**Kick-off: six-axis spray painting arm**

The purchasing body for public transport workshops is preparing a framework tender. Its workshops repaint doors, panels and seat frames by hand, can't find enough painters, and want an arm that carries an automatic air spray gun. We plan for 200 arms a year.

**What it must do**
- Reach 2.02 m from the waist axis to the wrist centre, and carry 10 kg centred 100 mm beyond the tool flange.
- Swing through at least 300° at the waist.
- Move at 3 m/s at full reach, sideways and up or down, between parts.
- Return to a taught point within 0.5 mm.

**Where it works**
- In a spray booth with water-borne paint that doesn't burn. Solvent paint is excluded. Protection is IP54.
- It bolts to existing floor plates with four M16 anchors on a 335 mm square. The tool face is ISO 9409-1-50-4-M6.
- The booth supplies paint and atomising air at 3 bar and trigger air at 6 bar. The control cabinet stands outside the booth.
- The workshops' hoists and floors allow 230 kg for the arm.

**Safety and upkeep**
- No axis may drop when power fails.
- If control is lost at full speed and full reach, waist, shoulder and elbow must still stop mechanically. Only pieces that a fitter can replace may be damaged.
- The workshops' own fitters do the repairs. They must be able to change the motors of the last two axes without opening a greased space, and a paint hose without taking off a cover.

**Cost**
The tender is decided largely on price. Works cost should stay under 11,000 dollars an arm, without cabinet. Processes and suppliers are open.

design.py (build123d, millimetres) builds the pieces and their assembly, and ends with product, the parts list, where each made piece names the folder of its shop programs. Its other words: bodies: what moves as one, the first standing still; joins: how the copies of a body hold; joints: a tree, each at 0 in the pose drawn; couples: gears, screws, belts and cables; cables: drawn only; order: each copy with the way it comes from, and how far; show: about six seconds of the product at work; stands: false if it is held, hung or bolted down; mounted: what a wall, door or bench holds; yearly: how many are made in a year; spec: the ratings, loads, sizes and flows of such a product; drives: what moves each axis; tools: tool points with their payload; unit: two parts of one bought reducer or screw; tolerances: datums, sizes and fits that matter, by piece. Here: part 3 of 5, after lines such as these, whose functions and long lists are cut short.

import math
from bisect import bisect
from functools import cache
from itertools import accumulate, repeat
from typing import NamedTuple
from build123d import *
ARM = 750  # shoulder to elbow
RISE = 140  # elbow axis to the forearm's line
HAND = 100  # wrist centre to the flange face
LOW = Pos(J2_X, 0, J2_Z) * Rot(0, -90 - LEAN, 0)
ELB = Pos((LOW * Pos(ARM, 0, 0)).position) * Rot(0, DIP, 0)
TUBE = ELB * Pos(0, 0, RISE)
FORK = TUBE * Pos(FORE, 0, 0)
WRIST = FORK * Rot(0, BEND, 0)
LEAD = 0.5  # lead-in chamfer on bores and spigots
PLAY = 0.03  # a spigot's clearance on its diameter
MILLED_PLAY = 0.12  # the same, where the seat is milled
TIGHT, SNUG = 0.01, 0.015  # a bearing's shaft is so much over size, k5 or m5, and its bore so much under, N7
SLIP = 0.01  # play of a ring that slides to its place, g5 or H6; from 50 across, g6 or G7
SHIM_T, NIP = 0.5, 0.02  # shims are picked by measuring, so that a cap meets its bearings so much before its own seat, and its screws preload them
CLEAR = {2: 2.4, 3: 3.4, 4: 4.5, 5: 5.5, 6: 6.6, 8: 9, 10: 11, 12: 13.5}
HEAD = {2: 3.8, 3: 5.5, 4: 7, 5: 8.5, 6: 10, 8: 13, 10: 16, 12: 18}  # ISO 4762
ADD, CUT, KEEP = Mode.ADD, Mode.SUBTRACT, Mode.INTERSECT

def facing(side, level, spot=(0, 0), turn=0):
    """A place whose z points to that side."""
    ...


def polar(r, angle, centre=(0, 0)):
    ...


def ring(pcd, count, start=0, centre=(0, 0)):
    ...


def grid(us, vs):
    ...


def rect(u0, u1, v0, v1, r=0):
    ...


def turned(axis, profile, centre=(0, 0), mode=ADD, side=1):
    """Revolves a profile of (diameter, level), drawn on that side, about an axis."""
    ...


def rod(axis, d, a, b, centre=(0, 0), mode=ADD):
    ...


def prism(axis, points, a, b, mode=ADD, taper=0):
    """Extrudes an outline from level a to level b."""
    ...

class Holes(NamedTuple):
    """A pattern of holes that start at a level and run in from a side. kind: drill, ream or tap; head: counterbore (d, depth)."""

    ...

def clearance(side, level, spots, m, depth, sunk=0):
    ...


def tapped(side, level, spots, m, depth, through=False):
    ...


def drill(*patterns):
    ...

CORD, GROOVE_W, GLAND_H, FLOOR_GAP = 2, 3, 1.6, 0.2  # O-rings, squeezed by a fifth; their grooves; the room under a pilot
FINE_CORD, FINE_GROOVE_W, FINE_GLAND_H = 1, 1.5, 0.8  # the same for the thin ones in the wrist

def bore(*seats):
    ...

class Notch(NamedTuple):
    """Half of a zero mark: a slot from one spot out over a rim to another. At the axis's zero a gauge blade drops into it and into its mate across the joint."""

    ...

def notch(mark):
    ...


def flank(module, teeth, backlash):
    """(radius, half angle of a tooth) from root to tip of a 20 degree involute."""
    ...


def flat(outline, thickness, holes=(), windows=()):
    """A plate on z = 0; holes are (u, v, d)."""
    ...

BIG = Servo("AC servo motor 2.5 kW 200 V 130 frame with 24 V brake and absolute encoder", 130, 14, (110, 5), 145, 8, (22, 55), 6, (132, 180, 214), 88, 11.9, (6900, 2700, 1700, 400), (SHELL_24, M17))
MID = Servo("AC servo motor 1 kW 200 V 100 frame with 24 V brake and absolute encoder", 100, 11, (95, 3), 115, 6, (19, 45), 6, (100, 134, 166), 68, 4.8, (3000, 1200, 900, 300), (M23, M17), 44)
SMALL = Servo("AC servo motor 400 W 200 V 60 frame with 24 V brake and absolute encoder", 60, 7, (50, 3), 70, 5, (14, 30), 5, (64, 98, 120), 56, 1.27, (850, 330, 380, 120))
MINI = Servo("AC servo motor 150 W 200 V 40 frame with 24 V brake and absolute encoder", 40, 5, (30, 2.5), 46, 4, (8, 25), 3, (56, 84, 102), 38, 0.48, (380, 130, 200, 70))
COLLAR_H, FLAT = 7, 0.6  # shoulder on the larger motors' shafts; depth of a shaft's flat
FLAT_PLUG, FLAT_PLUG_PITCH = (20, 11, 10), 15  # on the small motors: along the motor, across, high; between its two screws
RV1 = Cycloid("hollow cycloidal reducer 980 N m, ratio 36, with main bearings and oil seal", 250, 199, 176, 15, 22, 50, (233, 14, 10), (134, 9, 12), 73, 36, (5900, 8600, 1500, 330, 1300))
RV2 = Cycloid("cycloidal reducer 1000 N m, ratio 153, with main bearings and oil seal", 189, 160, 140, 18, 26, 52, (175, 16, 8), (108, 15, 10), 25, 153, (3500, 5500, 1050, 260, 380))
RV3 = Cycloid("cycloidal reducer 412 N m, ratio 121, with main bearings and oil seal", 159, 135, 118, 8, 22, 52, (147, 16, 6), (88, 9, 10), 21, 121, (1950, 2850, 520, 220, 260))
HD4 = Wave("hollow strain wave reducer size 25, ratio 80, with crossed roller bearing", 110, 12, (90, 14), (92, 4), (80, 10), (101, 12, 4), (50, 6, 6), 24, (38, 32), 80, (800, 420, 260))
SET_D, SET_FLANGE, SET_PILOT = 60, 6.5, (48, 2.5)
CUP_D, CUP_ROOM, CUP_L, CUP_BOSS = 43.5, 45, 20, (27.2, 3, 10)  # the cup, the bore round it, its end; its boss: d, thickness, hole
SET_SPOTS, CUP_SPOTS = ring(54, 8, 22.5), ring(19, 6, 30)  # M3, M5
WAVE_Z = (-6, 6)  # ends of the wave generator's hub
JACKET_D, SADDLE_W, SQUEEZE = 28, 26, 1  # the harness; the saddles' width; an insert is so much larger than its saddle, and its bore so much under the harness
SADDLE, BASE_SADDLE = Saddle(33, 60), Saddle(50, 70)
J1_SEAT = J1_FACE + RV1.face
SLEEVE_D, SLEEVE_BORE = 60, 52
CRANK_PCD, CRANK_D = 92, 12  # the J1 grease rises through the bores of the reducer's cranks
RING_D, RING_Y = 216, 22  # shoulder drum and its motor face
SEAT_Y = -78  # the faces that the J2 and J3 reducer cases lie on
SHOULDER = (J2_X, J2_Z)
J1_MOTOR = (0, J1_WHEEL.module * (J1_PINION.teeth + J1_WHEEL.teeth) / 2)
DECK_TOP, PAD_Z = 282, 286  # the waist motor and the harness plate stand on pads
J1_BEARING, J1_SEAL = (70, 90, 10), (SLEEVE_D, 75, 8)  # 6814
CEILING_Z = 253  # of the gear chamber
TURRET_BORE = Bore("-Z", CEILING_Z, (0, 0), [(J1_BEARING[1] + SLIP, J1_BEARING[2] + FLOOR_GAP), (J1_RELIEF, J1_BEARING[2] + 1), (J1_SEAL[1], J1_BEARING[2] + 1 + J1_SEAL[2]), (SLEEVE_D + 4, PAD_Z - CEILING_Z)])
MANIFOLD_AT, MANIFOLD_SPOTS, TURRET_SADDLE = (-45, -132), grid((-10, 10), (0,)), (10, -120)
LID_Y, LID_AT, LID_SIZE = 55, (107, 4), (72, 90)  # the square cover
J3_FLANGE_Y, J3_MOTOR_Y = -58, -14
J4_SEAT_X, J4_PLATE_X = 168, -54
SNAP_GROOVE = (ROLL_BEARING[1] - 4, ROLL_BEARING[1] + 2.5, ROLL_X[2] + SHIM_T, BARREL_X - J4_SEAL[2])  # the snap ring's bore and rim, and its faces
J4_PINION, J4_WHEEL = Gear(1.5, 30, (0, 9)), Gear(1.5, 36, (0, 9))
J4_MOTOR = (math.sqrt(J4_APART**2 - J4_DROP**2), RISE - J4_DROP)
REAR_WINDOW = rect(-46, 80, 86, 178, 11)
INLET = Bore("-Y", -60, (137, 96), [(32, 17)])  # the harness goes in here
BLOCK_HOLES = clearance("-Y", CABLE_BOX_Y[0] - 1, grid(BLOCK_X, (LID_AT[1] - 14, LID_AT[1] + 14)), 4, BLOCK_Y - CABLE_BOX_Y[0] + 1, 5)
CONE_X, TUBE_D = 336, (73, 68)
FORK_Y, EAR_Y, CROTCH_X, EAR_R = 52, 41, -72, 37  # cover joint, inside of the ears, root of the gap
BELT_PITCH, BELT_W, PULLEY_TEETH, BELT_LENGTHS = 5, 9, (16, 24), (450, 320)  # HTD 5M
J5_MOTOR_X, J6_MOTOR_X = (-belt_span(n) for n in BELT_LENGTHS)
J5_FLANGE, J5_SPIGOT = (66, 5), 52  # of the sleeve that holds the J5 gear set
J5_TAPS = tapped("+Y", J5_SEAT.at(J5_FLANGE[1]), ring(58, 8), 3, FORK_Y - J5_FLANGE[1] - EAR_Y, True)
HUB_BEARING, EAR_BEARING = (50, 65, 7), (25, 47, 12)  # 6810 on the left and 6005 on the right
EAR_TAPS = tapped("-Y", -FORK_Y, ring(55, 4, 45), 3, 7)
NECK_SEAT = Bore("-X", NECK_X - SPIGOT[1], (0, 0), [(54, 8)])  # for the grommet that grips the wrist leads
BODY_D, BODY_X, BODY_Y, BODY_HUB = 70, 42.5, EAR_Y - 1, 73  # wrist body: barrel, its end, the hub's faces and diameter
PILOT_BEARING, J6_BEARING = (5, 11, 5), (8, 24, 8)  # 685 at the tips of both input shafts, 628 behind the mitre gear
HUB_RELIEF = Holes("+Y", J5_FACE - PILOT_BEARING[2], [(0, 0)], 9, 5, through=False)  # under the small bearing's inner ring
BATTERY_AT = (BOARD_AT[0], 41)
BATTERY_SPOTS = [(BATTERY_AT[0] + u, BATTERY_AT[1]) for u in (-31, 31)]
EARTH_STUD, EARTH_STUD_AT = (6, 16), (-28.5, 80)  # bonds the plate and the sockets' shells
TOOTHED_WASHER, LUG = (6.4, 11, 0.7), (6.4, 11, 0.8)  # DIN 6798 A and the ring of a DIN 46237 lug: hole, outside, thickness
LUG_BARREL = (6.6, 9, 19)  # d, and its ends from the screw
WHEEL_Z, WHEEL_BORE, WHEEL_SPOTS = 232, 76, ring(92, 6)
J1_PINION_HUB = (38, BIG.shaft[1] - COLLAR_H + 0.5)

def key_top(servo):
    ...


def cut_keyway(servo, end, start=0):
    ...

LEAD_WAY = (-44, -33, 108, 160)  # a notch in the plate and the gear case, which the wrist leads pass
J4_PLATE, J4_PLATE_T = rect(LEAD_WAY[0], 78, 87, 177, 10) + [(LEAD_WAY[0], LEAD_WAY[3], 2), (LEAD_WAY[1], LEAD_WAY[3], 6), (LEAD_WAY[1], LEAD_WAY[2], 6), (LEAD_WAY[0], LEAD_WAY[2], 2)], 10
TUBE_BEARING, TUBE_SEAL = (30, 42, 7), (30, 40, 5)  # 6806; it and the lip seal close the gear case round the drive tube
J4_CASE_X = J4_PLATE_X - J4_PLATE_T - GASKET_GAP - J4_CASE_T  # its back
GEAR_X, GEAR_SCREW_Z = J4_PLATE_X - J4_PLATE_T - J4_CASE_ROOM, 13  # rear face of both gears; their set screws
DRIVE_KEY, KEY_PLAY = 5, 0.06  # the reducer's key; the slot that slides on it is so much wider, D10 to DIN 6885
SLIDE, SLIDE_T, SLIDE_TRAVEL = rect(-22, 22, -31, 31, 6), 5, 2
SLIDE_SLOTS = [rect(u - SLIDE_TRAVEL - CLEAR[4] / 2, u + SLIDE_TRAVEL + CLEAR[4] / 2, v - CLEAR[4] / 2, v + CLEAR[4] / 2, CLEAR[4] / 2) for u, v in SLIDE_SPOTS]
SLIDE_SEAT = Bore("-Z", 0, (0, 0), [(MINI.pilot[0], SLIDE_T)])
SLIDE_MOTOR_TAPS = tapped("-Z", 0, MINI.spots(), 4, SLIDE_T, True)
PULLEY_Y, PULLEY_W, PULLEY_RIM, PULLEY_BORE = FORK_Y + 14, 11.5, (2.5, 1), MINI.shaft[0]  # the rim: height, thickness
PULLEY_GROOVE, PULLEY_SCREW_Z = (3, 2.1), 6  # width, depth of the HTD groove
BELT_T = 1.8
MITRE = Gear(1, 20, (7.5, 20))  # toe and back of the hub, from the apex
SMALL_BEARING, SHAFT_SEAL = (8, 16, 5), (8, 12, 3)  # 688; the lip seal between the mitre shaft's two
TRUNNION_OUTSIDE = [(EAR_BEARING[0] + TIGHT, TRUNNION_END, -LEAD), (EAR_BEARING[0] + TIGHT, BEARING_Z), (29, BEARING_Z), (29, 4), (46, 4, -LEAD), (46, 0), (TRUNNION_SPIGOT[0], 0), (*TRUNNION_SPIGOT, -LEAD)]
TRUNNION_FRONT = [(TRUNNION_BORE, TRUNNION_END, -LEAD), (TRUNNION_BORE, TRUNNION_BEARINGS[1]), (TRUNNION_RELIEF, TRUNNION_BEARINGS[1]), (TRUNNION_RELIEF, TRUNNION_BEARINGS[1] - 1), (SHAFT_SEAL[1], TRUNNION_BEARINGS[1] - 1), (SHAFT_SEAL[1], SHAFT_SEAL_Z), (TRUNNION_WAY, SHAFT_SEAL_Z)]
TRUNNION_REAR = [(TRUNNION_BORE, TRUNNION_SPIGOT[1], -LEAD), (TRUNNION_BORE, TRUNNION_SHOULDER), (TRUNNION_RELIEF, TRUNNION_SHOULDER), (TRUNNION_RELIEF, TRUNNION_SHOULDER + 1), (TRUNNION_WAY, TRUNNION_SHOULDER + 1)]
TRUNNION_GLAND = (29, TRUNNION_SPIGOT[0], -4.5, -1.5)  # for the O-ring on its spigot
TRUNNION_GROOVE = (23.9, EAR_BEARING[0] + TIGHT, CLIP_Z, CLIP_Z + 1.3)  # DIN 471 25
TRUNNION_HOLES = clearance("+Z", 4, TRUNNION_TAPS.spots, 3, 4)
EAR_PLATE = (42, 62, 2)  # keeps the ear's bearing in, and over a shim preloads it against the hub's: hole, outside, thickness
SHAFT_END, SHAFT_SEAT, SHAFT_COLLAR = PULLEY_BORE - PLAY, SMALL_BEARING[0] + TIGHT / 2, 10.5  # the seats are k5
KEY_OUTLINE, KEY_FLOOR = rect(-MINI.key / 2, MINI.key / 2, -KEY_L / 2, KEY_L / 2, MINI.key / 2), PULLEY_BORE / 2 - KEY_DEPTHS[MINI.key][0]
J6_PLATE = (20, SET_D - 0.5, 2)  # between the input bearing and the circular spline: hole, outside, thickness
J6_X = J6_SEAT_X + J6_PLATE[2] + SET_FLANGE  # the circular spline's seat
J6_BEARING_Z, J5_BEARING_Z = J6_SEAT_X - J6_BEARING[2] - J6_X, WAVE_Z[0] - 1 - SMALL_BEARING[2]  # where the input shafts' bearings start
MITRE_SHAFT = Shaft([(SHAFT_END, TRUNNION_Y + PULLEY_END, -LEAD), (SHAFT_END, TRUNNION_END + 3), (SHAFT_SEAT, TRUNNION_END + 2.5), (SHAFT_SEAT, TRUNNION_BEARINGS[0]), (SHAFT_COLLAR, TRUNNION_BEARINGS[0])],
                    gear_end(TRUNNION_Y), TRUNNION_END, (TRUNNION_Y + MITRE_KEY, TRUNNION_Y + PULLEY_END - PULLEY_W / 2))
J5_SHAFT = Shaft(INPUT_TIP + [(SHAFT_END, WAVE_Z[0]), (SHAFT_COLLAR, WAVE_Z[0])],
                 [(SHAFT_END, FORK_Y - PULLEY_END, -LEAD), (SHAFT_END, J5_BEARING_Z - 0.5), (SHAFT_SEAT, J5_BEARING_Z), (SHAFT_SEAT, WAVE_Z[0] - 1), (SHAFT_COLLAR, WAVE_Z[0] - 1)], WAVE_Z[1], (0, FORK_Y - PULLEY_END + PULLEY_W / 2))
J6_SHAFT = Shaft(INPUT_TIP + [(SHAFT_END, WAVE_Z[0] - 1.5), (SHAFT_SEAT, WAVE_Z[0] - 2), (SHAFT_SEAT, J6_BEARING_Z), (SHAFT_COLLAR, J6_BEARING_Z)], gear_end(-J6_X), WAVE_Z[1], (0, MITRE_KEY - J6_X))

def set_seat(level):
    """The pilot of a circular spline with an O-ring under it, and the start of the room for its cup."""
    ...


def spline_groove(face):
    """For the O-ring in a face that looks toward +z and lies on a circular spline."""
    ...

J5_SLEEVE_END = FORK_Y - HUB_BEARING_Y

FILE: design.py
# The sleeve's ground seat slides into the hub's bearing, which is in the wrist body by then; the ear plate's preload keeps the inner ring on the shoulder.
J5_SLEEVE_OUTSIDE = [(HUB_BEARING[0] - SLIP, J5_SLEEVE_END, -LEAD), (HUB_BEARING[0] - SLIP, J5_SLEEVE_END - HUB_BEARING[2]), (J5_SPIGOT - PLAY, J5_SLEEVE_END - HUB_BEARING[2], -0.3), (J5_SPIGOT - PLAY, J5_FLANGE[1]), (*J5_FLANGE, -LEAD), (J5_FLANGE[0], 0)]
J5_SLEEVE_INSIDE = set_seat(0) + [(CUP_ROOM, J5_SLEEVE_END)]
J5_SLEEVE_HOLES = clearance("-Z", 0, J5_TAPS.spots, 3, J5_FLANGE[1], 3.2)
J5_SLEEVE_TAPS = tapped("-Z", 0, SET_SPOTS, 3, 6)
J5_CAP_Z = (J5_BEARING_Z - 1, -SET_FLANGE - 5, 2 - SET_FLANGE)  # its boss, its rim, and the lip that centres it
J5_CAP_OUTSIDE = [(22, J5_CAP_Z[0], -LEAD), (22, J5_CAP_Z[1]), (SET_D + 2, J5_CAP_Z[1], -LEAD), (SET_D + 2, J5_CAP_Z[2])]
J5_CAP_INSIDE = [(SET_D, J5_CAP_Z[2], -0.3), (SET_D, -SET_FLANGE), (SMALL_BEARING[1] - SNUG, -SET_FLANGE, -0.3), (SMALL_BEARING[1] - SNUG, J5_BEARING_Z), (13, J5_BEARING_Z), (13, J5_CAP_Z[0])]
J5_CAP_HOLES = clearance("-Z", J5_CAP_Z[1], SET_SPOTS, 3, -SET_FLANGE - J5_CAP_Z[1])
J6_FACE = J6_X + CUP_L
OUTPUT_BEARING, J6_SEAL = (30, 47, 9), (40, 47, 4)  # two 7906, back to back
OUTPUT_X = [J6_FACE + 1 + k * OUTPUT_BEARING[2] for k in range(3)]  # faces of the two bearings
OUTPUT_CAP = OUTPUT_X[2] + SHIM_T  # here the tool flange bears on a shim and the inner rings, and the nose ring on a shim and the outer ones
OUTPUT_JOINT, INNER_SHOULDER, OUTER_SHOULDER = OUTPUT_X[2] + 4, 35, 43
OUTPUT_END = OUTPUT_JOINT - NIP
OUTPUT_OUTSIDE = [(OUTPUT_BEARING[0] - PLAY, OUTPUT_END, -0.3), (OUTPUT_BEARING[0] - PLAY, OUTPUT_X[2]), (OUTPUT_BEARING[0] + TIGHT, OUTPUT_X[2] - 0.5), (OUTPUT_BEARING[0] + TIGHT, OUTPUT_X[0]), (INNER_SHOULDER, OUTPUT_X[0]), (INNER_SHOULDER, J6_FACE - 1)]
OUTPUT_GLAND = (OUTPUT_BEARING[0] - 2 * FINE_GLAND_H, OUTPUT_BEARING[0] - PLAY, OUTPUT_CAP + 0.8, OUTPUT_CAP + 0.8 + FINE_GROOVE_W)  # for the O-ring in the tool flange's pilot
OUTPUT_INSIDE = [(CUP_BOSS[0], J6_FACE - 1, -0.3), (CUP_BOSS[0], J6_FACE), (PILOT_BEARING[1], J6_FACE, -0.3), (PILOT_BEARING[1], J6_FACE + PILOT_BEARING[2]), (HUB_RELIEF.d, J6_FACE + PILOT_BEARING[2])]
OUTPUT_RELIEF = HUB_RELIEF._replace(side="-Z", level=J6_FACE + PILOT_BEARING[2], depth=1.5)
OUTPUT_TAPS = tapped("+Z", OUTPUT_END, CUP_SPOTS, 5, OUTPUT_END - J6_FACE, True)  # for the cup at one end and the tool flange at the other
TOOL_D, TOOL_RECESS, TOOL_PCD = 63, 31.5, 50  # ISO 9409-1-50-4-M6
NOSE_X, RING_X = 74, (72, 88)  # end of the painted nose; the bright ring
NOSE_OUTSIDE = [(BODY_D, J6_X, -LEAD), (BODY_D, NOSE_X, -2)]
NOSE_REAR = set_seat(J6_X) + [(CUP_ROOM, J6_FACE - 1), (OUTER_SHOULDER, J6_FACE - 1)]
NOSE_FLOOR, RING_GLAND = RING_X[0] - NIP, OUTPUT_BEARING[1] + 2.5  # under the ring; an O-ring lies in a step there, round the bearing
NOSE_FRONT = [(TOOL_D, NOSE_X, -LEAD), (TOOL_D, NOSE_FLOOR), (RING_GLAND, NOSE_FLOOR), (RING_GLAND, RING_X[0] - FINE_GLAND_H), (OUTPUT_BEARING[1], RING_X[0] - FINE_GLAND_H, -0.2), (OUTPUT_BEARING[1], OUTPUT_X[0]), (OUTER_SHOULDER, OUTPUT_X[0])]
NOSE_SEAL, NOSE_GLAND = 64, BODY_X + GLAND_H  # the O-ring that closes the seam between body and nose: its mean diameter, and its groove's floor
NOSE_HOLES = clearance("+Z", NOSE_FLOOR, SET_SPOTS, 3, NOSE_FLOOR - J6_X)
J6_OUTLET = tapped("+X", BODY_D / 2, [(0, J6_FACE - 6)], 5, (BODY_D - CUP_ROOM) / 2 + 0.5, True)
RING_OUTSIDE = [(TOOL_D - PLAY, x, -LEAD) for x in RING_X]
RING_REAR = [(OUTPUT_BEARING[1], RING_X[0], -0.2), (OUTPUT_BEARING[1], OUTPUT_CAP), (OUTER_SHOULDER, OUTPUT_CAP)]
J6_SEAL_X = RING_X[1] - J6_SEAL[2]
RING_FRONT = [(J6_SEAL[1], RING_X[1], -LEAD), (J6_SEAL[1], J6_SEAL_X), (OUTER_SHOULDER, J6_SEAL_X)]
RING_HOLES = clearance("+Z", RING_X[1], SET_SPOTS, 3, RING_X[1] - RING_X[0])
RING_NOTCH = Notch("+Z", RING_X[1], (0, 1 - TOOL_D / 2), (0, -4 - TOOL_D / 2))  # J6's zero
TOOL_T, TOOL_FLOOR = 8.5, OUTPUT_JOINT + 4.5
TOOL_OUTSIDE = [(INNER_SHOULDER, OUTPUT_CAP), (INNER_SHOULDER, J6_SEAL_X), (J6_SEAL[0], J6_SEAL_X, -LEAD), (J6_SEAL[0], HAND - TOOL_T), (TOOL_D, HAND - TOOL_T, -LEAD), (TOOL_D, HAND, -LEAD)]

TOOL_PILOT = [(OUTPUT_BEARING[0], OUTPUT_CAP, -LEAD), (OUTPUT_BEARING[0], OUTPUT_JOINT), (10, OUTPUT_JOINT)]
TOOL_INSIDE = [(TOOL_RECESS, HAND, -LEAD), (TOOL_RECESS, TOOL_FLOOR), (10, TOOL_FLOOR)]
TOOL_HOLES = clearance("+Z", TOOL_FLOOR, CUP_SPOTS, 5, TOOL_FLOOR - OUTPUT_JOINT)
TOOL_TAPS = tapped("+Z", HAND, ring(TOOL_PCD, 4, 45), 6, TOOL_T, True)
TOOL_PIN = Holes("+Z", HAND, [(0, TOOL_PCD / 2)], 6, TOOL_T, "ream")
TOOL_NOTCH = RING_NOTCH._replace(level=HAND, depth=TOOL_T)


def pulley_d(teeth):
    """Outside diameter: the cord of an HTD 5M belt lies 0.57 above it."""
    return round(teeth * BELT_PITCH / math.pi - 1.14, 2)


def pulley_tap(teeth):
    return tapped("+X", pulley_d(teeth) / 2, [(0, PULLEY_SCREW_Z)], 3, pulley_d(teeth) / 2 - key_top(MINI), True)


def pulley_outside(teeth):
    d = pulley_d(teeth)
    return [(d, PULLEY_W), (d, PULLEY_RIM[1]), (d + 2 * PULLEY_RIM[0], PULLEY_RIM[1]), (d + 2 * PULLEY_RIM[0], 0)]


def pulley(teeth):
    (width, depth), r = PULLEY_GROOVE, pulley_d(teeth) / 2
    with BuildPart() as wheel:
        turned("Z", pulley_outside(teeth) + [(PULLEY_BORE, 0, -LEAD), (PULLEY_BORE, PULLEY_W, -LEAD)])
        with BuildSketch(Plane.XY.offset(PULLEY_RIM[1])):
            with PolarLocations(r + 2, teeth):
                SlotOverall(2 * (depth + 2), width)
        extrude(amount=PULLEY_W, mode=CUT)
        cut_keyway(MINI, PULLEY_W)
        drill(pulley_tap(teeth))
    return wheel.part


def make_motor_pulley():
    return pulley(PULLEY_TEETH[0])


def make_driven_pulley():
    return pulley(PULLEY_TEETH[1])


def make_motor_slide():
    with BuildPart() as slide:
        add(flat(SLIDE, SLIDE_T, windows=SLIDE_SLOTS))
        bore(SLIDE_SEAT)
        drill(SLIDE_MOTOR_TAPS)
    return slide.part


def make_trunnion():
    with BuildPart() as trunnion:
        turned("Z", TRUNNION_OUTSIDE + TRUNNION_REAR + TRUNNION_FRONT[::-1])
        for groove in (TRUNNION_GROOVE, TRUNNION_GLAND):
            turned("Z", rect(*groove), mode=CUT)
        drill(TRUNNION_HOLES)
    return trunnion.part


def round_plate(size, spots):
    hole, outside, thickness = size
    with BuildPart() as plate:
        turned("Z", rect(hole, outside, 0, thickness))
        drill(clearance("+Z", thickness, spots, 3, thickness))
    return plate.part


def make_ear_plate():
    return round_plate(EAR_PLATE, EAR_TAPS.spots)


def make_j6_plate():
    with BuildPart() as plate:
        add(round_plate(J6_PLATE, SET_SPOTS))
        spline_groove(J6_PLATE[2])
    return plate.part


def keyed_shaft(size):
    with BuildPart() as shaft:
        turned("Z", size.upper + size.lower[::-1] + [(0, size.lower[0][1]), (0, size.upper[0][1])])
        turned("Z", rect(*size.groove), mode=CUT)
        for z in size.keys:
            prism("X", [(u, z + v, r) for u, v, r in KEY_OUTLINE], KEY_FLOOR, SHAFT_COLLAR / 2, CUT)
    return shaft.part


def make_mitre_shaft():
    return keyed_shaft(MITRE_SHAFT)


def make_j5_shaft():
    return keyed_shaft(J5_SHAFT)


def make_j6_shaft():
    return keyed_shaft(J6_SHAFT)


def make_j5_sleeve():
    with BuildPart() as sleeve:
        turned("Z", J5_SLEEVE_OUTSIDE + J5_SLEEVE_INSIDE)
        drill(J5_SLEEVE_HOLES, J5_SLEEVE_TAPS)
    return sleeve.part


def make_j5_cap():
    with BuildPart() as cap:
        turned("Z", J5_CAP_OUTSIDE + J5_CAP_INSIDE)
        spline_groove(-SET_FLANGE)
        drill(J5_CAP_HOLES)
    return cap.part


def make_output_shaft():
    with BuildPart() as shaft:
        turned("Z", OUTPUT_OUTSIDE + OUTPUT_INSIDE + [(0, OUTPUT_RELIEF.level), (0, OUTPUT_END)])
        turned("Z", rect(*OUTPUT_GLAND), mode=CUT)
        drill(OUTPUT_RELIEF, OUTPUT_TAPS)
    return shaft.part


def make_wrist_nose():
    with BuildPart() as nose:
        turned("Z", NOSE_OUTSIDE + NOSE_FRONT + NOSE_REAR[::-1])
        turned("Z", rect(NOSE_SEAL - GROOVE_W, NOSE_SEAL + GROOVE_W, J6_X, NOSE_GLAND), mode=CUT)
        drill(NOSE_HOLES, J6_OUTLET)
    return nose.part


def make_nose_ring():
    with BuildPart() as nose_ring:
        turned("Z", RING_OUTSIDE + RING_FRONT + RING_REAR[::-1])
        drill(RING_HOLES)
        notch(RING_NOTCH)
    return nose_ring.part


def make_tool_flange():
    with BuildPart() as flange:
        turned("Z", TOOL_OUTSIDE + TOOL_INSIDE + TOOL_PILOT[::-1])
        drill(TOOL_HOLES, TOOL_TAPS, TOOL_PIN)
        notch(TOOL_NOTCH)
    return flange.part


# ---------------------------------------------------------------- the gun's mount
POST_D, POST_FLATS, STUD_X = 14, 11, 186  # the stud crosses the post this far from the wrist centre
ADAPTER_T, ADAPTER_BOSS, POST_SOCKET = 8, (26, 28), 20
POST_X = (HAND + ADAPTER_BOSS[1] - POST_SOCKET, STUD_X + 10)
ADAPTER_OUTSIDE = [(*ADAPTER_BOSS, -1), (ADAPTER_BOSS[0], ADAPTER_T), (TOOL_D, ADAPTER_T, -LEAD), (TOOL_D, 0), (TOOL_RECESS - PLAY, 0), (TOOL_RECESS - PLAY, -4, -LEAD)]
ADAPTER_INSIDE = [(POST_D, ADAPTER_BOSS[1], -LEAD), (POST_D, ADAPTER_BOSS[1] - POST_SOCKET), (10, ADAPTER_BOSS[1] - POST_SOCKET), (10, -4)]
ADAPTER_HOLES = clearance("+Z", ADAPTER_T, TOOL_TAPS.spots, 6, ADAPTER_T)
ADAPTER_PIN = Holes("+Z", ADAPTER_T, TOOL_PIN.spots, 6, ADAPTER_T, "ream")
ADAPTER_TAP = tapped("+X", ADAPTER_BOSS[0] / 2, [(0, 19)], 6, 8, True)
POST_L = POST_X[1] - POST_X[0]
POST_OUTSIDE = [(POST_D - PLAY, POST_L, -1), (POST_D - PLAY, 0, -LEAD)]
POST_LANDS = [(1, 6, 16), (1, POST_L - 22, POST_L + 1), (-1, POST_L - 22, POST_L + 1)]  # side, from, to
STUD_HOLE = clearance("+X", POST_FLATS / 2, [(0, STUD_X - POST_X[0])], 6, POST_FLATS)
STUD_D, STUD_L = 12, 42
STUD_OUTSIDE = [(STUD_D - PLAY, STUD_L, -LEAD), (STUD_D - PLAY, 0)]
STUD_TAP = tapped("-Z", 0, [(0, 0)], 6, 12)
GUN_Y, GUN_TILT = -31, 65  # the gun's middle beside the post; its axis off the flange's


def make_gun_adapter():
    with BuildPart() as adapter:
        turned("Z", ADAPTER_OUTSIDE + ADAPTER_INSIDE[::-1])
        drill(ADAPTER_HOLES, ADAPTER_PIN, ADAPTER_TAP)
    return adapter.part


def make_gun_post():
    with BuildPart() as post:
        turned("Z", POST_OUTSIDE + [(0, 0), (0, POST_L)])
        for side, a, b in POST_LANDS:
            prism("X", rect(-POST_D, POST_D, a, b), side * POST_FLATS / 2, side * POST_D, CUT)
        drill(STUD_HOLE)
    return post.part


def make_gun_stud():
    with BuildPart() as stud:
        turned("Z", STUD_OUTSIDE + [(0, 0), (0, STUD_L)])
        drill(STUD_TAP)
    return stud.part


# ---------------------------------------------------------------- bought: motors
def motor_shell(servo, a, b):
    """A length of the frame between two levels: round on the larger motors, square with relieved corners on the small ones."""
    half = servo.frame / 2
    if servo.frame > 60:
        rod("Z", servo.frame - 6, a, b)
    else:
        prism("Z", rect(-half, half, -half, half, 4), a, b)
        for spot in ring(servo.pcd, 4, 45):
            prism("Z", rect(*sorted((math.copysign(abs(spot[0]) - HEAD[servo.screw] / 2 - 0.4, spot[0]), 2 * spot[0])), *sorted((math.copysign(abs(spot[1]) - HEAD[servo.screw] / 2 - 0.4, spot[1]), 2 * spot[1])), 3), a, b, CUT)


def socket_taps(servo, k):
    x, z = servo.sockets[k]
    return tapped("+X", x, grid((0,), (z - FLAT_PLUG_PITCH / 2, z + FLAT_PLUG_PITCH / 2)), 2, 4)


def motor_socket(servo, k, root):
    x, z = servo.sockets[k]
    if servo.threads:
        d = servo.threads[k][0]
        prism("X", rect(-d / 2 - 4, d / 2 + 4, z - d / 2 - 4, z + d / 2 + 4, 3), root, min(x - 11, root + 30))
        rod("X", d, root, x, (0, z))
    else:
        prism("X", rect(-FLAT_PLUG[1] / 2, FLAT_PLUG[1] / 2, z - FLAT_PLUG[0] / 2, z + FLAT_PLUG[0] / 2, 1.5), root, x)
        drill(socket_taps(servo, k))


def make_stator(servo):
    half, back, pilot = servo.frame / 2, -servo.lengths[0], servo.pilot
    with BuildPart() as stator:
        motor_shell(servo, back, -servo.flange)
        if servo.frame > 60:
            with BuildSketch(Plane.XY.offset(back)):
                with PolarLocations(half - 3, 36, 5):
                    Rectangle(7, 3.5)
            extrude(amount=0.45 * servo.lengths[0], mode=CUT)
        prism("Z", rect(-half, half, -half, half, 11 if servo.frame > 60 else 4), -servo.flange, 0)
        turned("Z", [(0, 0), (pilot[0] - PLAY, 0), (pilot[0] - PLAY, pilot[1], -LEAD), (0, pilot[1])])
        motor_socket(servo, 0, half - 12)
        neck, drum = servo.shaft[0] * 1.3, 0.55 * servo.frame
        turned("Z", [(0, pilot[1]), (neck + 0.1, pilot[1]), (neck + 0.1, -servo.flange - 4), (drum + 1, -servo.flange - 4), (drum + 1, back + 8), (neck + 0.1, back + 8), (neck + 0.1, back), (0, back)], mode=CUT)
        drill(clearance("+Z", 0, servo.spots(), servo.screw, servo.flange))
    return stator.part


def shaft_tap(servo):
    return tapped("+Z", servo.shaft[1], [(0, 0)], servo.screw, 2.4 * servo.screw)


def make_rotor(servo):
    (d, end), back = servo.shaft, -servo.lengths[0]
    neck, drum, collar, tail = d * 1.3, 0.55 * servo.frame, COLLAR_H if servo.frame > 60 else servo.pilot[1], 6 - servo.lengths[2]
    with BuildPart() as rotor:
        turned("Z", [(0, end), (d - 0.01, end, -LEAD), (d - 0.01, collar), (neck, collar), (neck, -servo.flange - 4.1), (drum, -servo.flange - 4.1), (drum, back + 8.1), (neck, back + 8.1), (neck, tail), (0, tail)])
        prism("X", rect(0.01 - servo.key / 2, servo.key / 2 - 0.01, collar + 5, end - 2, servo.key / 2 - 0.1), 0, key_top(servo))
        if servo.frame > 60:
            drill(shaft_tap(servo))
    return rotor.part


def make_brake(servo):
    front, back = -servo.lengths[0], -servo.lengths[1]
    with BuildPart() as brake:
        if servo.frame > 60:
            turned("Z", [(0, front), (servo.frame - 8, front), (servo.frame - 8, front - 12, 3), (servo.frame - 18, front - 14), (servo.frame - 20, back, 6), (0, back)])
        else:
            motor_shell(servo, back, front)
            motor_socket(servo, 1, servo.frame / 2 - 6)
        rod("Z", servo.shaft[0] * 1.3 + 0.1, back, front, mode=CUT)
    return brake.part


def make_encoder(servo):
    front, back = -servo.lengths[1], -servo.lengths[2]
    with BuildPart() as encoder:
        turned("Z", [(0, front), (servo.cap, front), (servo.cap - 2, back, 4), (0, back)])
        if servo.frame > 60:
            motor_socket(servo, 1, servo.cap / 2 - 10)
            prism("Z", rect(0, servo.cap / 2 + 2, -16, 16, 3), front, back)
            for spot in ring(servo.cap + 3, 3, 60):  # lugs, with the screws that hold the cap
                rod("Z", 9, front, front - 8, spot)
                rod("Z", HEAD[3], front - 8, front - 11, spot)
                prism("Z", ring(KEY[3] / math.cos(math.pi / 6), 6, 0, spot), front - 9, front - 11, CUT)
        rod("Z", servo.shaft[0] * 1.3 + 0.1, back + 5, front, mode=CUT)
    return encoder.part


def plug_outlet(servo, k):
    """Where the lead leaves a plug, toward +x."""
    return (1.7 * servo.threads[k][0], 0, 0.85 * servo.threads[k][0]) if servo.threads else (FLAT_PLUG[1] / 2, 0, FLAT_PLUG[2] / 2)


FLAT_PLUG_HOLES = clearance("+Z", FLAT_PLUG[2], grid((0,), (-FLAT_PLUG_PITCH / 2, FLAT_PLUG_PITCH / 2)), 2, FLAT_PLUG[2], 7)


def make_flat_plug():
    length, width, height = FLAT_PLUG
    with BuildPart() as plug:
        prism("Z", rect(-width / 2, width / 2, -length / 2, length / 2, 1.5), 0, height)
        drill(FLAT_PLUG_HOLES)
    return plug.part


def make_plug(servo, k):
    thread, (reach, _, height) = servo.threads[k][0], plug_outlet(servo, k)
    bend = 0.6 * thread
    with BuildPart() as plug:
        turned("Z", [(thread, -9), (thread + 6, -9, -1), (thread + 6, height - bend, -1), (0, height - bend), (0, 0), (thread, 0)])
        with BuildSketch(Plane.XY.offset(height - bend)):
            Circle(0.45 * thread)
        revolve(axis=Axis((bend, 0, height - bend), (0, 1, 0)), revolution_arc=90)
        turned("X", [(0, bend), (0.9 * thread, bend), (0.9 * thread, 1.05 * thread), (1.1 * thread, 1.05 * thread, 1), (1.1 * thread, 1.4 * thread, 1), (0.7 * thread, 1.4 * thread), (0.6 * thread, reach), (0, reach)], (0, height))
    return plug.part


# ---------------------------------------------------------------- bought: reducers
RACES, DISCS, ECCENTRIC = ((-6, 2), (28, 36)), ((2.6, 14.6), (15.4, 27.4)), 1.5


def waist(rv):
    return 0.55 * rv.hollow + 0.45 * rv.carrier


def carrier_taps(rv):
    return tapped("+Z", rv.face, rv.carrier_spots, rv.carrier_bolts[2], 1.5 * rv.carrier_bolts[2] + 0.5)


def make_cycloid_case(rv):
    c, (rear, front) = rv.carrier, RACES
    with BuildPart() as case:
        turned("Z", [(rv.pilot - PLAY, -rv.rear, -LEAD), (rv.pilot - PLAY, 0), (rv.outside, 0), (rv.outside, rv.flange), (rv.pilot, rv.flange), (rv.pilot, rv.face - 7, -1), (c + 0.1, rv.face - 7), (c + 0.1, front[1]), (c + 8, front[1]), (c + 8, front[0]), (c - 2, front[0]), (c - 2, rear[1]), (c + 8, rear[1]), (c + 8, rear[0]), (c + 0.1, rear[0]), (c + 0.1, -rv.rear)])
        drill(clearance("+Z", rv.flange, rv.case_spots, rv.case_bolts[2], rv.flange))
    return case.part


def make_cycloid_carrier(rv):
    c, (rear, front) = rv.carrier - PLAY, RACES
    with BuildPart() as carrier:
        turned("Z", [(rv.hollow, rv.face), (rv.carrier - MILLED_PLAY, rv.face, -LEAD), (rv.carrier - MILLED_PLAY, front[1] + 0.1), (c - 12, front[1] + 0.1), (c - 12, front[0]), (waist(rv), front[0]), (waist(rv), rear[1]), (c - 12, rear[1]), (c - 12, rear[0] - 0.1), (c, rear[0] - 0.1), (c, 0.5 - rv.rear), (rv.hollow, 0.5 - rv.rear)])
        drill(carrier_taps(rv))
        if rv is RV1:
            drill(Holes("+Z", rv.face, ring(CRANK_PCD, 3, 20), CRANK_D, rv.face + rv.rear))
    return carrier.part


def make_cycloid_disc(rv):
    with BuildPart() as disc:
        rod("Z", rv.carrier - 3 - 2 * ECCENTRIC, 0, DISCS[0][1] - DISCS[0][0], (ECCENTRIC, 0))
        rod("Z", waist(rv) + 0.1, 0, DISCS[0][1] - DISCS[0][0], mode=CUT)
    return disc.part


def make_main_bearing(rv):
    with BuildPart() as bearing:
        turned("Z", rect(rv.carrier - 12 + PLAY, rv.carrier + 8, 0, RACES[0][1] - RACES[0][0]))
    return bearing.part


INPUT_WEB = 20  # between the motor shaft's end and the screw's head


def make_input_gear(rv, servo, gap):
    """In the motor's frame; gap: from the motor's flange to the reducer's seat."""
    (d, end), tip = servo.shaft, gap + 20
    with BuildPart() as gear:
        turned("Z", [(d, COLLAR_H, -LEAD), (d + 13, COLLAR_H), (d + 13, end + 6, -2), (rv.hollow - 1, end + 6), (rv.hollow - 1, tip, -1), (HEAD[servo.screw] + 2, tip), (HEAD[servo.screw] + 2, end + INPUT_WEB), (CLEAR[servo.screw], end + INPUT_WEB), (CLEAR[servo.screw], end + 1), (d, end + 1)])
        cut_keyway(servo, end + 1)
    return gear.part


CENTRE_TAPS = tapped("+Z", WHEEL_Z, WHEEL_SPOTS, 6, 10, True)


def make_centre_gear():
    foot, top = J1_SEAT - 24, CEILING_Z + J1_BEARING[2]
    with BuildPart() as gear:
        turned("Z", [(SLEEVE_D + 3, foot), (RV1.hollow - 0.1, foot), (RV1.hollow - 0.1, WHEEL_Z - 10), (106, WHEEL_Z - 10), (106, WHEEL_Z), (WHEEL_BORE - PLAY, WHEEL_Z), (WHEEL_BORE - PLAY, CEILING_Z), (J1_BEARING[0] + TIGHT, CEILING_Z), (J1_BEARING[0] + TIGHT, top, -LEAD), (SLEEVE_D + 3, top)])
        drill(CENTRE_TAPS)
    return gear.part


def output_taps(hd):
    return tapped("+Z", hd.output[1], hd.output_spots, hd.output_bolts[2], 1.5 * hd.output_bolts[2] + 1.5)


def make_circular_spline(hd):
    cup, rear, rim = hd.output[0] + 0.1, -hd.flange - hd.rear[1], hd.outside - PLAY
    with BuildPart() as case:
        turned("Z", [(hd.shaft[0] + 0.1, rear), (hd.rear[0], rear), (hd.rear[0], -hd.flange), (rim, -hd.flange, -LEAD), (rim, 0), (hd.front[0] - PLAY, 0), (hd.front[0] - PLAY, hd.front[1], -LEAD), (cup, hd.front[1]), (cup, hd.front[1] - 2), (cup + 6, hd.front[1] - 2), (cup + 6, hd.front[1] - 8), (cup, hd.front[1] - 8), (cup, rear + 2), (hd.shaft[0] + 0.1, rear + 2)])
        drill(clearance("+Z", 0, hd.case_spots, hd.case_bolts[2], hd.flange))
    return case.part


def make_flexspline(hd):
    (d, face), rear, race = hd.output, 2.1 - hd.flange - hd.rear[1], hd.front[1]
    with BuildPart() as output:
        turned("Z", [(hd.hollow, face), (d - PLAY, face, -LEAD), (d - PLAY, race - 2.1), (d + 6, race - 2.1), (d + 6, race - 7.9), (d, race - 7.9), (d, rear), (d - 2, rear), (d - 2, face - 15), (hd.hollow, face - 15)])
        drill(output_taps(hd))
    return output.part


def make_wave_generator(hd):
    (d, length), rear = hd.shaft, 2.1 - hd.flange - hd.rear[1]
    end, socket = -hd.flange - length, TUBE_BEARING[0]
    with BuildPart() as wave:
        inside = [(hd.hollow, rear + 9), (hd.hollow, end + 13), (socket, end + 13), (socket, end, -LEAD)]
        turned("Z", [(d - 0.01, end, -LEAD), (d - 0.01, rear - 3.7), (d + 4, rear - 3.7), (d + 4, rear - 2.2), (d - 0.01, rear - 2.2), (d - 0.01, rear), (hd.output[0] - 2.1, rear), (hd.output[0] - 2.1, rear + 9), *inside])
        prism("Z", rect(hd.hollow / 2, socket / 2 + 1, 0.02 - DRIVE_KEY / 2, DRIVE_KEY / 2 - 0.02), end + 5, end + 13)
    return wave.part


CUP_HOLES = clearance("-Z", CUP_L - CUP_BOSS[1], CUP_SPOTS, 5, CUP_BOSS[1])


def make_set_spline():
    with BuildPart() as spline:
        turned("Z", [(CUP_D + 0.1, -SET_FLANGE), (SET_D - PLAY, -SET_FLANGE, -0.3), (SET_D - PLAY, 0), (SET_PILOT[0] - PLAY, 0), (SET_PILOT[0] - PLAY, SET_PILOT[1], -0.3), (CUP_D + 0.1, SET_PILOT[1])])
        drill(clearance("+Z", 0, SET_SPOTS, 3, SET_FLANGE))
    return spline.part


def make_set_cup():
    (boss, _, hole), floor = CUP_BOSS, CUP_HOLES.level
    with BuildPart() as cup:
        turned("Z", [(CUP_D, WAVE_Z[0]), (CUP_D, floor + 0.5, 1), (boss - PLAY, floor + 0.5), (boss - PLAY, CUP_L), (hole, CUP_L), (hole, floor), (CUP_D - 1, floor, 0.5), (CUP_D - 1, WAVE_Z[0])])
        drill(CUP_HOLES)
    return cup.part


def make_set_generator():
    (back, front), rim = WAVE_Z, CUP_D - 1.1
    with BuildPart() as wave:
        turned("Z", [(PULLEY_BORE, back), (18, back), (18, back + 1), (rim, back + 1, -LEAD), (rim, SET_PILOT[1], -LEAD), (18, SET_PILOT[1]), (18, front), (PULLEY_BORE, front)])
        cut_keyway(MINI, front, back)
    return wave.part


MITRE_TAP = tapped("+Y", 8, [(0, 16)], 3, 4.5, True)


def make_mitre_gear():
    """The apex is at the origin; the teeth are the involutes of the back cone."""
    heel, lean = MITRE.teeth * MITRE.module / 2, math.sqrt(0.5)
    cone, toe, m = heel / lean, 0.7, MITRE.module
    on_cone = lambda r, a: Vector(*polar(r * lean, a / lean), 2 * heel - r * lean)
    step = 360 / MITRE.teeth * lean
    marks = flank(m, MITRE.teeth / lean, 0.14)
    tip, root = on_cone(cone + m, 0), on_cone(cone - 2 * m, 0)
    one, other = [on_cone(r, a) for r, a in marks[::2]], [on_cone(r, step - a) for r, a in marks[::2]]
    rim = [*one, on_cone(cone + 2 * m, step / 2), *other[::-1]]
    flat_rim = [p * (cone / p.dot(on_cone(cone, step / 2).normalized())) for p in rim]
    gap = Solid.make_loft([Wire.make_polygon([p * k for p in flat_rim]) for k in (0.6, 1.08)], True)
    with BuildPart() as gear:
        turned("Z", [(PULLEY_BORE, toe * root.Z), (2 * toe * root.X, toe * root.Z), (2 * toe * tip.X, toe * tip.Z), (2 * tip.X, tip.Z), (2 * root.X, root.Z), (16, root.Z + 0.6), (16, MITRE.span[1]), (PULLEY_BORE, MITRE.span[1])])
        with PolarLocations(0, MITRE.teeth):
            add(gap, mode=CUT)
        cut_keyway(MINI, MITRE.span[1])
        drill(MITRE_TAP)
    return gear.part


def make_belt(span):
    """Round the motor pulley at -span and the driven one at the origin; its teeth are left off."""
    small, large = (pulley_d(n) / 2 for n in PULLEY_TEETH)
    angle = math.degrees(math.acos((large - small) / span))
    with BuildPart() as belt:
        with BuildSketch():
            for more, mode in ((BELT_T, ADD), (0, CUT)):
                a, b, c, d = (polar(r + more, 180 + s * angle, (x, 0)) for r, x, s in ((large, 0, 1), (large, 0, -1), (small, -span, -1), (small, -span, 1)))
                with BuildLine():
                    ThreePointArc(a, (large + more, 0), b)
                    Line(b, c)
                    ThreePointArc(c, (-span - small - more, 0), d)
                    Line(d, a)
                make_face(mode=mode)
        extrude(amount=BELT_W, dir=(0, 0, 1))
    return belt.part


# ---------------------------------------------------------------- bought: standard parts and fittings
KEY = {2: 1.5, 3: 2.5, 4: 3, 5: 4, 6: 5, 8: 6, 10: 8, 12: 10}


def hexagon(across, a, b, mode=ADD):
    prism("Z", ring(across / math.cos(math.pi / 6), 6), a, b, mode)


@cache
def make_screw(standard, m, length):
    end = min(0.12 * m, 0.6)
    with BuildPart() as screw:
        head, top, key = {
            "ISO4762": ([(HEAD[m], 0), (HEAD[m], m, -0.1 * m)], m, KEY[m]),
            "ISO7380": ([(1.9 * m, 0), (1.9 * m, 0.2 * m, 0.2 * m), (0.8 * m, 0.55 * m)], 0.55 * m, 0.62 * m),
            "ISO4026": ([], 0, m / 2),
        }[standard]
        turned("Z", [(0, -length), (m, -length, -end), (m, 0), *head, (0, top)])
        hexagon(key, top - (0.55 * m if standard == "ISO4762" else 0.4 * m), top, CUT)
    return screw.part


def make_ring(inner, outer, width):
    with BuildPart() as part:
        turned("Z", rect(inner, outer, 0, width))
    return part.part


def make_bearing(size):
    """The inner ring with its raceway, and the outer one with the balls and the seals, which lie back from its faces."""
    d, outer, width = size
    track, split, race = (d + share * (outer - d) for share in (0.22, 0.32, 0.76))
    back, balls = 0.3, [(split, 0.3 * width), (track, 0.3 * width), (track, 0.7 * width), (split, 0.7 * width)]
    with BuildPart() as inner_ring:
        turned("Z", [(d, 0), (split, 0), *balls, (split, width), (d, width)])
    with BuildPart() as outer_ring:
        turned("Z", [(split, back), (race, back), (race, 0), (outer, 0), (outer, width), (race, width), (race, width - back), (split, width - back), *balls[::-1]])
    return inner_ring.part, outer_ring.part


def make_lip_seal(size):
    """It is open toward -z."""
    d, outer, width = size
    k = min(width / 7, 1)
    with BuildPart() as seal:
        turned("Z", [(outer, 0), (outer, width), (d + 3 * k, width), (d, 2 * k), (d + 2.4 * k, k), (d + 4.4 * k, width - 2 * k), (outer - 3 * k, width - 2 * k), (outer - 3 * k, 0)])
    return seal.part


def make_o_ring(mean, cord):
    with BuildPart() as o_ring:
        Torus(mean / 2, cord / 2)
    return o_ring.part


def make_circlip(groove, back, lug, thickness):
    """DIN 471, as it sits in its groove: the heights of its back and of its lugs."""
    r = groove / 2
    with BuildPart() as clip:
        turned("Z", rect(groove, groove + 2 * back, 0, thickness))
        with BuildPart():
            turned("Z", rect(groove, groove + 2 * lug, 0, thickness))
            prism("Z", rect(0, groove, -lug, lug), 0, thickness, KEEP)
        prism("Z", rect(0, groove, -0.4, 0.4), 0, thickness, CUT)
        drill(Holes("+Z", thickness, grid((r + 0.4 * lug,), (-0.55 * lug, 0.55 * lug)), 0.4 * lug, thickness))
    return clip.part


def make_key():
    with BuildPart() as key:
        prism("X", KEY_OUTLINE, KEY_FLOOR, key_top(MINI))
    return key.part


def make_dowel(d, length):
    with BuildPart() as pin:
        turned("Z", [(0, 0), (d, 0, -0.6), (d, length, -0.6), (0, length)])
    return pin.part


def make_snap_ring():
    bore_d, rim, a, b = SNAP_GROOVE
    with BuildPart() as snap:
        turned("Z", rect(bore_d, rim, a, b))
        prism("Z", rect(0, rim, -12, 12), a, b, CUT)
    return snap.part


def make_nipple():
    """DIN 71412 A, M6; the thread toward -z."""
    with BuildPart() as nipple:
        hexagon(7, 0, 3)
        turned("Z", [(0, -NIPPLE_THREAD), (6, -NIPPLE_THREAD, -LEAD), (6, 3), (4.6, 4.5), (4.6, 5.5), (6.5, 7, 1), (4, 10), (0, 10)])
        rod("Z", 2, -NIPPLE_THREAD, 8, mode=CUT)
    return nipple.part


def make_nut():
    """ISO 4032 M6."""
    with BuildPart() as nut:
        hexagon(10, 0, 5.2)
        rod("Z", EARTH_STUD[0], 0, 5.2, mode=CUT)
    return nut.part


def make_lug():
    """Its barrel points toward +x."""
    (hole, outside, thickness), (d, start, end) = LUG, LUG_BARREL
    with BuildPart() as lug:
        prism("Z", rect(0, start + 1, -d / 2 + 1, d / 2 - 1), 0, thickness)
        rod("Z", outside, 0, thickness)
        rod("X", d, start, end, (0, d / 2 - 0.2))
        rod("Z", hole, 0, thickness, mode=CUT)
    return lug.part


SADDLE_T, NIPPLE_THREAD = 2, 5.5


def make_saddle(size):
    """Over a harness that lies along x on z = 0."""
    r, foot = size.opening / 2, size.pitch / 2 + (9 if size is SADDLE else 7)
    with BuildPart() as saddle:
        prism("X", [(-foot, 0), (-r, 0, 4), (-r, 2 * r, r - 0.1), (r, 2 * r, r - 0.1), (r, 0, 4), (foot, 0), (foot, SADDLE_T), (r + SADDLE_T, SADDLE_T, 2), (r + SADDLE_T, 2 * r + SADDLE_T, r + SADDLE_T - 0.1), (-r - SADDLE_T, 2 * r + SADDLE_T, r + SADDLE_T - 0.1), (-r - SADDLE_T, SADDLE_T, 2), (-foot, SADDLE_T)], -SADDLE_W / 2, SADDLE_W / 2)
        drill(clearance("+Z", SADDLE_T, size.spots, 6, SADDLE_T))
    return saddle.part


def make_insert(size, holes):
    """The rubber in a saddle, slit to each of its holes (d, spot). The slits are left off."""
    with BuildPart() as insert:
        rod("X", size.opening + SQUEEZE, -SADDLE_W / 2, SADDLE_W / 2, (0, size.opening / 2))
        for d, spot in holes:
            rod("X", d, -SADDLE_W / 2, SADDLE_W / 2, spot, CUT)
    return insert.part


def make_saddle_insert():
    return make_insert(SADDLE, [(JACKET_D - SQUEEZE, (0, SADDLE.opening / 2))])


def make_base_insert():
    return make_insert(BASE_SADDLE, [(d - SQUEEZE / 2, tuple((BASE_CLAMP.inverse() * Pos(waist_loop(name)[0][1])).position)[1:]) for name, (d, _) in WAIST_LEADS.items()])

TIE_EYE, HOSE_SLEEVE = 47, 23  # the hoses lie this far from the forearm's axis, in a sleeve of this diameter
HOSES = {"paint": (8, (-6.1, 0)), "air": (12, (4.1, 0)), "trigger": (6, (-2.7, 6.4))}  # d, and place in the sleeve


def make_hose_tie():
    with BuildPart() as tie:
        with BuildSketch():
            Circle(TUBE_D[1] / 2 + 1.2)
            with Locations((0, TIE_EYE)):
                Circle(HOSE_SLEEVE / 2 + 1.5)
                Circle(HOSE_SLEEVE / 2 + 0.2, mode=CUT)
            Circle(TUBE_D[1] / 2, mode=CUT)
        extrude(amount=6)
    return tie.part


MANIFOLD_FOOT, MANIFOLD_Y, MANIFOLD_REACH = 5, -19, 28
MANIFOLD_WAYS = [(17, 15), (33, 12), (47, 10)]  # height and diameter of the fittings: atomising air, paint, trigger air


def make_manifold():
    """Hose fittings toward -x for the arm, and toward -y, away from the waist and the harness, for the booth's supply."""
    with BuildPart() as manifold:
        prism("Z", rect(-17, 17, MANIFOLD_Y - 10, 7, 2), 0, MANIFOLD_FOOT)
        prism("Z", rect(-17, 17, MANIFOLD_Y - 10, MANIFOLD_Y + 10, 2), 0, 56)
        for z, d in MANIFOLD_WAYS:
            turned("X", [(0, -MANIFOLD_REACH), (d, -MANIFOLD_REACH, 1), (d, -12), (0, -12)], (MANIFOLD_Y, z))
            turned("Y", [(0, MANIFOLD_Y - 21), (d, MANIFOLD_Y - 21, 1), (d, MANIFOLD_Y), (0, MANIFOLD_Y)], (0, z))
            rod("X", 5, -MANIFOLD_REACH, 0, (MANIFOLD_Y, z), CUT)
            rod("Y", 6, MANIFOLD_Y - 21, MANIFOLD_Y + 4, (0, z), CUT)
        drill(clearance("+Z", MANIFOLD_FOOT, MANIFOLD_SPOTS, 6, MANIFOLD_FOOT))
    return manifold.part


def make_base_socket(size):
    """Flange on z = 0, mouth toward +z."""
    half, mouth = size.flange / 2, size.barrel - 2
    with BuildPart() as socket:
        prism("Z", rect(-half, half, -half, half, 5), 0, 3)
        turned("Z", [(0, -18), (size.barrel - 3, -18), (size.barrel, -6), (size.barrel, 3), (size.thread, 3), (size.thread, 22, -LEAD), (mouth, 22), (mouth, 8), (0, 8)])
        prism("Z", rect(-1.5, 1.5, mouth / 2 - 2, mouth / 2 + 0.5), 8, 22)
        drill(clearance("+Z", 3, size.spots(), size.screw, 3))
    return socket.part


def make_battery():
    with BuildPart() as battery:
        prism("Z", rect(-35, 35, -8.5, 8.5, 3), 0, 3)
        prism("X", [(-8.5, 1), (8.5, 1), (8.5, 17.5, 7), (-8.5, 17.5, 7)], -27, 27)
        drill(clearance("+Z", 3, [(u - BATTERY_AT[0], 0) for u, _ in BATTERY_SPOTS], 3, 3))
    return battery.part


BLOCK_SIZE = (20, 52, 44)
BLOCK_TAPS = tapped("-Z", 0, [(0, v - LID_AT[1]) for _, v in BLOCK_HOLES.spots[:2]], 4, 10)


def make_junction_block():
    with BuildPart() as block:
        prism("Z", rect(-BLOCK_SIZE[0] / 2, BLOCK_SIZE[0] / 2, -BLOCK_SIZE[1] / 2, BLOCK_SIZE[1] / 2, 3), 0, BLOCK_SIZE[2])
        for v in (-13, 0, 13):
            prism("Z", rect(-BLOCK_SIZE[0], BLOCK_SIZE[0], v - 0.75, v + 0.75), BLOCK_SIZE[2] - 6, BLOCK_SIZE[2], CUT)
        drill(BLOCK_TAPS)
    return block.part


GLAND_THREAD, GLAND_H_OUT = 8, 20
WAIST_LEADS = {"J1 power": (12, 210), "J1 encoder": (7, 100), "J2 power": (12, 0), "J2 encoder": (7, 50), "power trunk": (14, 270), "signal trunk": (11, 150)}  # d, angle in the sleeve
WAIST_R, GROMMET_H = 15, 3
TRUNK_PLACES = {"power trunk": 6, "signal trunk": -7}  # beside the middle of the jacket
J3_LEADS = [(8, -3.5), (6, 4.5)]  # d, and place in the gland
SMALL_LEADS = (7, 6)  # of J4 to J6, screened: four cores of 0.5 mm2 with a pair for the brake; three pairs for the encoder
WRIST_LEADS = {("J6", 0): (12, 45), ("J6", 1): (4, 135), ("J5", 1): (-4, 225), ("J5", 0): (-12, 315)}  # height over the forearm's line in the grip, and angle in the cable tube
WRIST_R, GRIP_Y, GRIP_L = (5, 9), sum(LEAD_WAY[:2]) / 2, 12  # they lie so far from that line in the tube and in the fork's grommet; the grip's middle and length


def gland_shell():
    """M20 x 1.5, the thread toward -z."""
    hexagon(24, 0, 5)
    turned("Z", [(0, -GLAND_THREAD), (20, -GLAND_THREAD, -LEAD), (20, 7), (24, 7), (24, GLAND_H_OUT, 4), (0, GLAND_H_OUT)])


def make_gland():
    with BuildPart() as gland:
        gland_shell()
        for d, x in J3_LEADS:
            rod("Z", d, -GLAND_THREAD, GLAND_H_OUT, (x, 0), CUT)
    return gland.part


def make_user_socket():
    with BuildPart() as socket:
        gland_shell()
        rod("Z", 18, 8, GLAND_H_OUT, mode=CUT)
    return socket.part


def make_grommet(seat, depth, holes):
    """Slit to each of its holes (d, spot), which grip the leads; it is 0.4 larger than its seat. The slits are left off."""
    with BuildPart() as grommet:
        turned("Z", [(0, -depth), (seat + 0.4, -depth, -1), (seat + 0.4, 0), (seat + 5, 0), (seat + 5, GROMMET_H, 1.5), (0, GROMMET_H)])
        for d, spot in holes:
            rod("Z", d, -depth, GROMMET_H, spot, CUT)
    return grommet.part


def make_waist_grommet():
    return make_grommet(TURRET_BORE.steps[3][0], 6, [(d, polar(WAIST_R, angle)) for d, angle in WAIST_LEADS.values()])


def make_elbow_grommet():
    return make_grommet(INLET.steps[0][0], 10, [(WAIST_LEADS[name][0], (-y, 0)) for name, y in TRUNK_PLACES.items()])


def make_wrist_grommet():
    return make_grommet(*NECK_SEAT.steps[0], [(SMALL_LEADS[k], polar(WRIST_R[1], -angle)) for (_, k), (_, angle) in WRIST_LEADS.items()])


def make_lead_grip():
    """Wedged between the gear case's notch and the housing's wall, it holds the wrist leads before their bend. Its slits are left off."""
    squeeze = 0.6
    wall, inner, low, high = REAR_WINDOW[0][0] - squeeze, LEAD_WAY[1] + squeeze, LEAD_WAY[2] - squeeze, LEAD_WAY[3] + squeeze
    outline = [(wall, low), (inner, low, 6 + squeeze), (inner, high, 6 + squeeze), (wall, high)]
    return flat(outline, GRIP_L, [(GRIP_Y, RISE + z, SMALL_LEADS[k]) for (_, k), (z, _) in WRIST_LEADS.items()])


# ---------------------------------------------------------------- bought: the spray gun; its cross hole is the y axis, and it sprays toward -z
GUN_AXIS, KNOB_AT, NOZZLE = (-18, 0), (0, -12), 1.3
GUN_PORTS = [(-12, -24, 20), (3, 8, 38), (3, -8, 38)]  # paint, atomising air, trigger air; G1/4 and G1/8
GUN_TAP = tapped("+X", 13, [(0, 0)], 6, 7.5, True)


def make_gun_body():
    with BuildPart() as gun:
        prism("Z", rect(-34, 13, -15, 15, 5), -30, 22)
        turned("Z", [(0, -44), (28, -44), (28, 22), (31, 22), (31, 46, 3), (12, 46), (12, 50), (18, 50, 1), (18, 62, 1), (0, 62)], GUN_AXIS)
        x, y, z = GUN_PORTS[0]
        rod("Y", 12, y - 6, -14, (x, -14))
        turned("Z", [(0, -16), (10, -16), (10, 0), (15, 0), (15, 10), (10, 10), (10, z), (0, z)], (x, y))
        for x, y, z in GUN_PORTS[1:]:
            turned("Z", [(0, 22), (12, 22), (12, 28), (10, 28), (10, z), (0, z)], (x, y))
        x, y, z = GUN_PORTS[0]  # the paint's way to the nozzle
        rod("Z", 5, -16, z, (x, y), CUT)
        rod("Y", 5, y - 2.5, 0, (x, -14), CUT)
        turned("Z", [(0, -10), (10, -10), (10, -30), (4, -36), (4, -44), (0, -44)], GUN_AXIS, CUT)
        x, y, z = GUN_PORTS[1]  # the air's way to the cap
        rod("Z", 5, 12, z, (x, y), CUT)
        rod("X", 4, GUN_AXIS[0] - 2, x, (y, 14), CUT)
        rod("Z", 4, -44, 14, (GUN_AXIS[0], y), CUT)
        rod("Y", STUD_D, -15, 15, mode=CUT)
        rod("X", 8, -34, -27, KNOB_AT, CUT)
        drill(GUN_TAP)
    return gun.part


def make_air_cap():
    with BuildPart() as cap:
        turned("Z", [(28, -38), (36, -38, 1), (36, -56, 3), (24, -56), (16, -62), (5, -62), (2, -65), (0, -65), (0, -44), (28, -44)], GUN_AXIS)
        for s in (-1, 1):  # horns
            prism("Y", [(GUN_AXIS[0] + s * u, v) for u, v in ((6, -55), (14, -55), (14, -71), (11, -71))], -4, 4)
        turned("Z", [(0, -44), (4, -44), (4, -58), (NOZZLE, -61), (NOZZLE, -65), (0, -65)], GUN_AXIS, CUT)
        rod("Z", 3, -64, -44, (GUN_AXIS[0], GUN_PORTS[1][1]), CUT)
    return cap.part


def make_fan_knob():
    with BuildPart() as knob:
        turned("X", [(0, -28), (8, -28), (8, -34), (12, -34), (12, -39), (22, -39, 1), (22, -54, 2), (0, -54)], KNOB_AT)
    return knob.part


# ---------------------------------------------------------------- where everything stands
def flipped(place):
    return place * Rot(180, 0, 0)


J4_MESH = math.degrees(math.atan2(J4_MOTOR[1] - RISE, J4_MOTOR[0]))
J4_PINION_TURN = J4_MESH + 180 / J4_PINION.teeth
MITRE_TURN = 180 / MITRE.teeth
J2_GAP, J3_GAP = RING_Y - SEAT_Y, J3_MOTOR_Y - SEAT_Y
MOTORS = {  # the servo, its frame's place, the turn of its rotor in it, and the link that carries it
    "J1": (BIG, facing("-Z", PAD_Z, J1_MOTOR, 180), 90, "turret"),
    "J2": (BIG, facing("-Y", RING_Y, SHOULDER, -90), 0, "turret"),
    "J3": (MID, ELB * facing("-Y", J3_MOTOR_Y, turn=180), 0, "elbow"),
    "J4": (SMALL, ELB * facing("-X", J4_PLATE_X, J4_MOTOR, -90), 90 - J4_PINION_TURN, "elbow"),
    "J5": (MINI, FORK * facing("+Y", FORK_Y, (J5_MOTOR_X, 0), 180), 90, "forearm"),
    "J6": (MINI, FORK * facing("-Y", -FORK_Y, (J6_MOTOR_X, 0), 180), 90, "forearm"),
}
STATOR = {j: place for j, (_, place, _, _) in MOTORS.items()}
ROTOR = {j: place * Rot(0, 0, turn) for j, (_, place, turn, _) in MOTORS.items()}
PLUG_TURNS = {"J1": 90, "J2": 45, "J3": -90, "J4": 90, "J5": 90, "J6": 90}
PLUGS = {(j, k): STATOR[j] * Pos(x, 0, z) * Rot(0, 90, 0) * Rot(0, 0, 180 + turn) for j, turn in PLUG_TURNS.items() for k, (x, z) in enumerate(MOTORS[j][0].sockets)}
CYCLOIDS = {  # the reducer, and the places of its case and its carrier
    "J1": (RV1, facing("-Z", J1_SEAT), facing("-Z", J1_SEAT)),
    "J2": (RV2, facing("-Y", SEAT_Y, SHOULDER), LOW * facing("-Y", SEAT_Y)),
    "J3": (RV3, ELB * facing("-Y", SEAT_Y), LOW * facing("-Y", SEAT_Y, (ARM, 0))),
}
CASE, CARRIER = ({j: row[k] for j, row in CYCLOIDS.items()} for k in (1, 2))
ROLL_UNIT = TUBE * facing("+X", J4_SEAT_X + HD4.flange)
SETS = {"J5": FORK * facing("-Y", FORK_Y), "J6": WRIST * facing("+X", J6_X)}  # the wrist's gear sets, their cups, and their input shafts
CUPS = {"J5": WRIST * facing("-Y", FORK_Y), "J6": SETS["J6"]}
INPUTS = {"J5": SETS["J5"] * Rot(0, 0, 90), "J6": SETS["J6"]}
J4_PLATE_AT, J4_CASE_AT = ELB * facing("+X", J4_PLATE_X - J4_PLATE_T), ELB * facing("+X", J4_CASE_X)
WHEEL, PINION = Pos(0, 0, WHEEL_Z) * Rot(0, 0, 90), flipped(ROTOR["J1"] * Pos(0, 0, COLLAR_H + J1_PINION_HUB[1]))
DRIVE = TUBE * facing("+X", GEAR_X, turn=J4_MESH)
J4_PINION_AT = ELB * facing("+X", GEAR_X, J4_MOTOR, J4_PINION_TURN)
ALONG_TUBE, ALONG_WRIST = TUBE * facing("+X", 0), WRIST * facing("+X", 0)
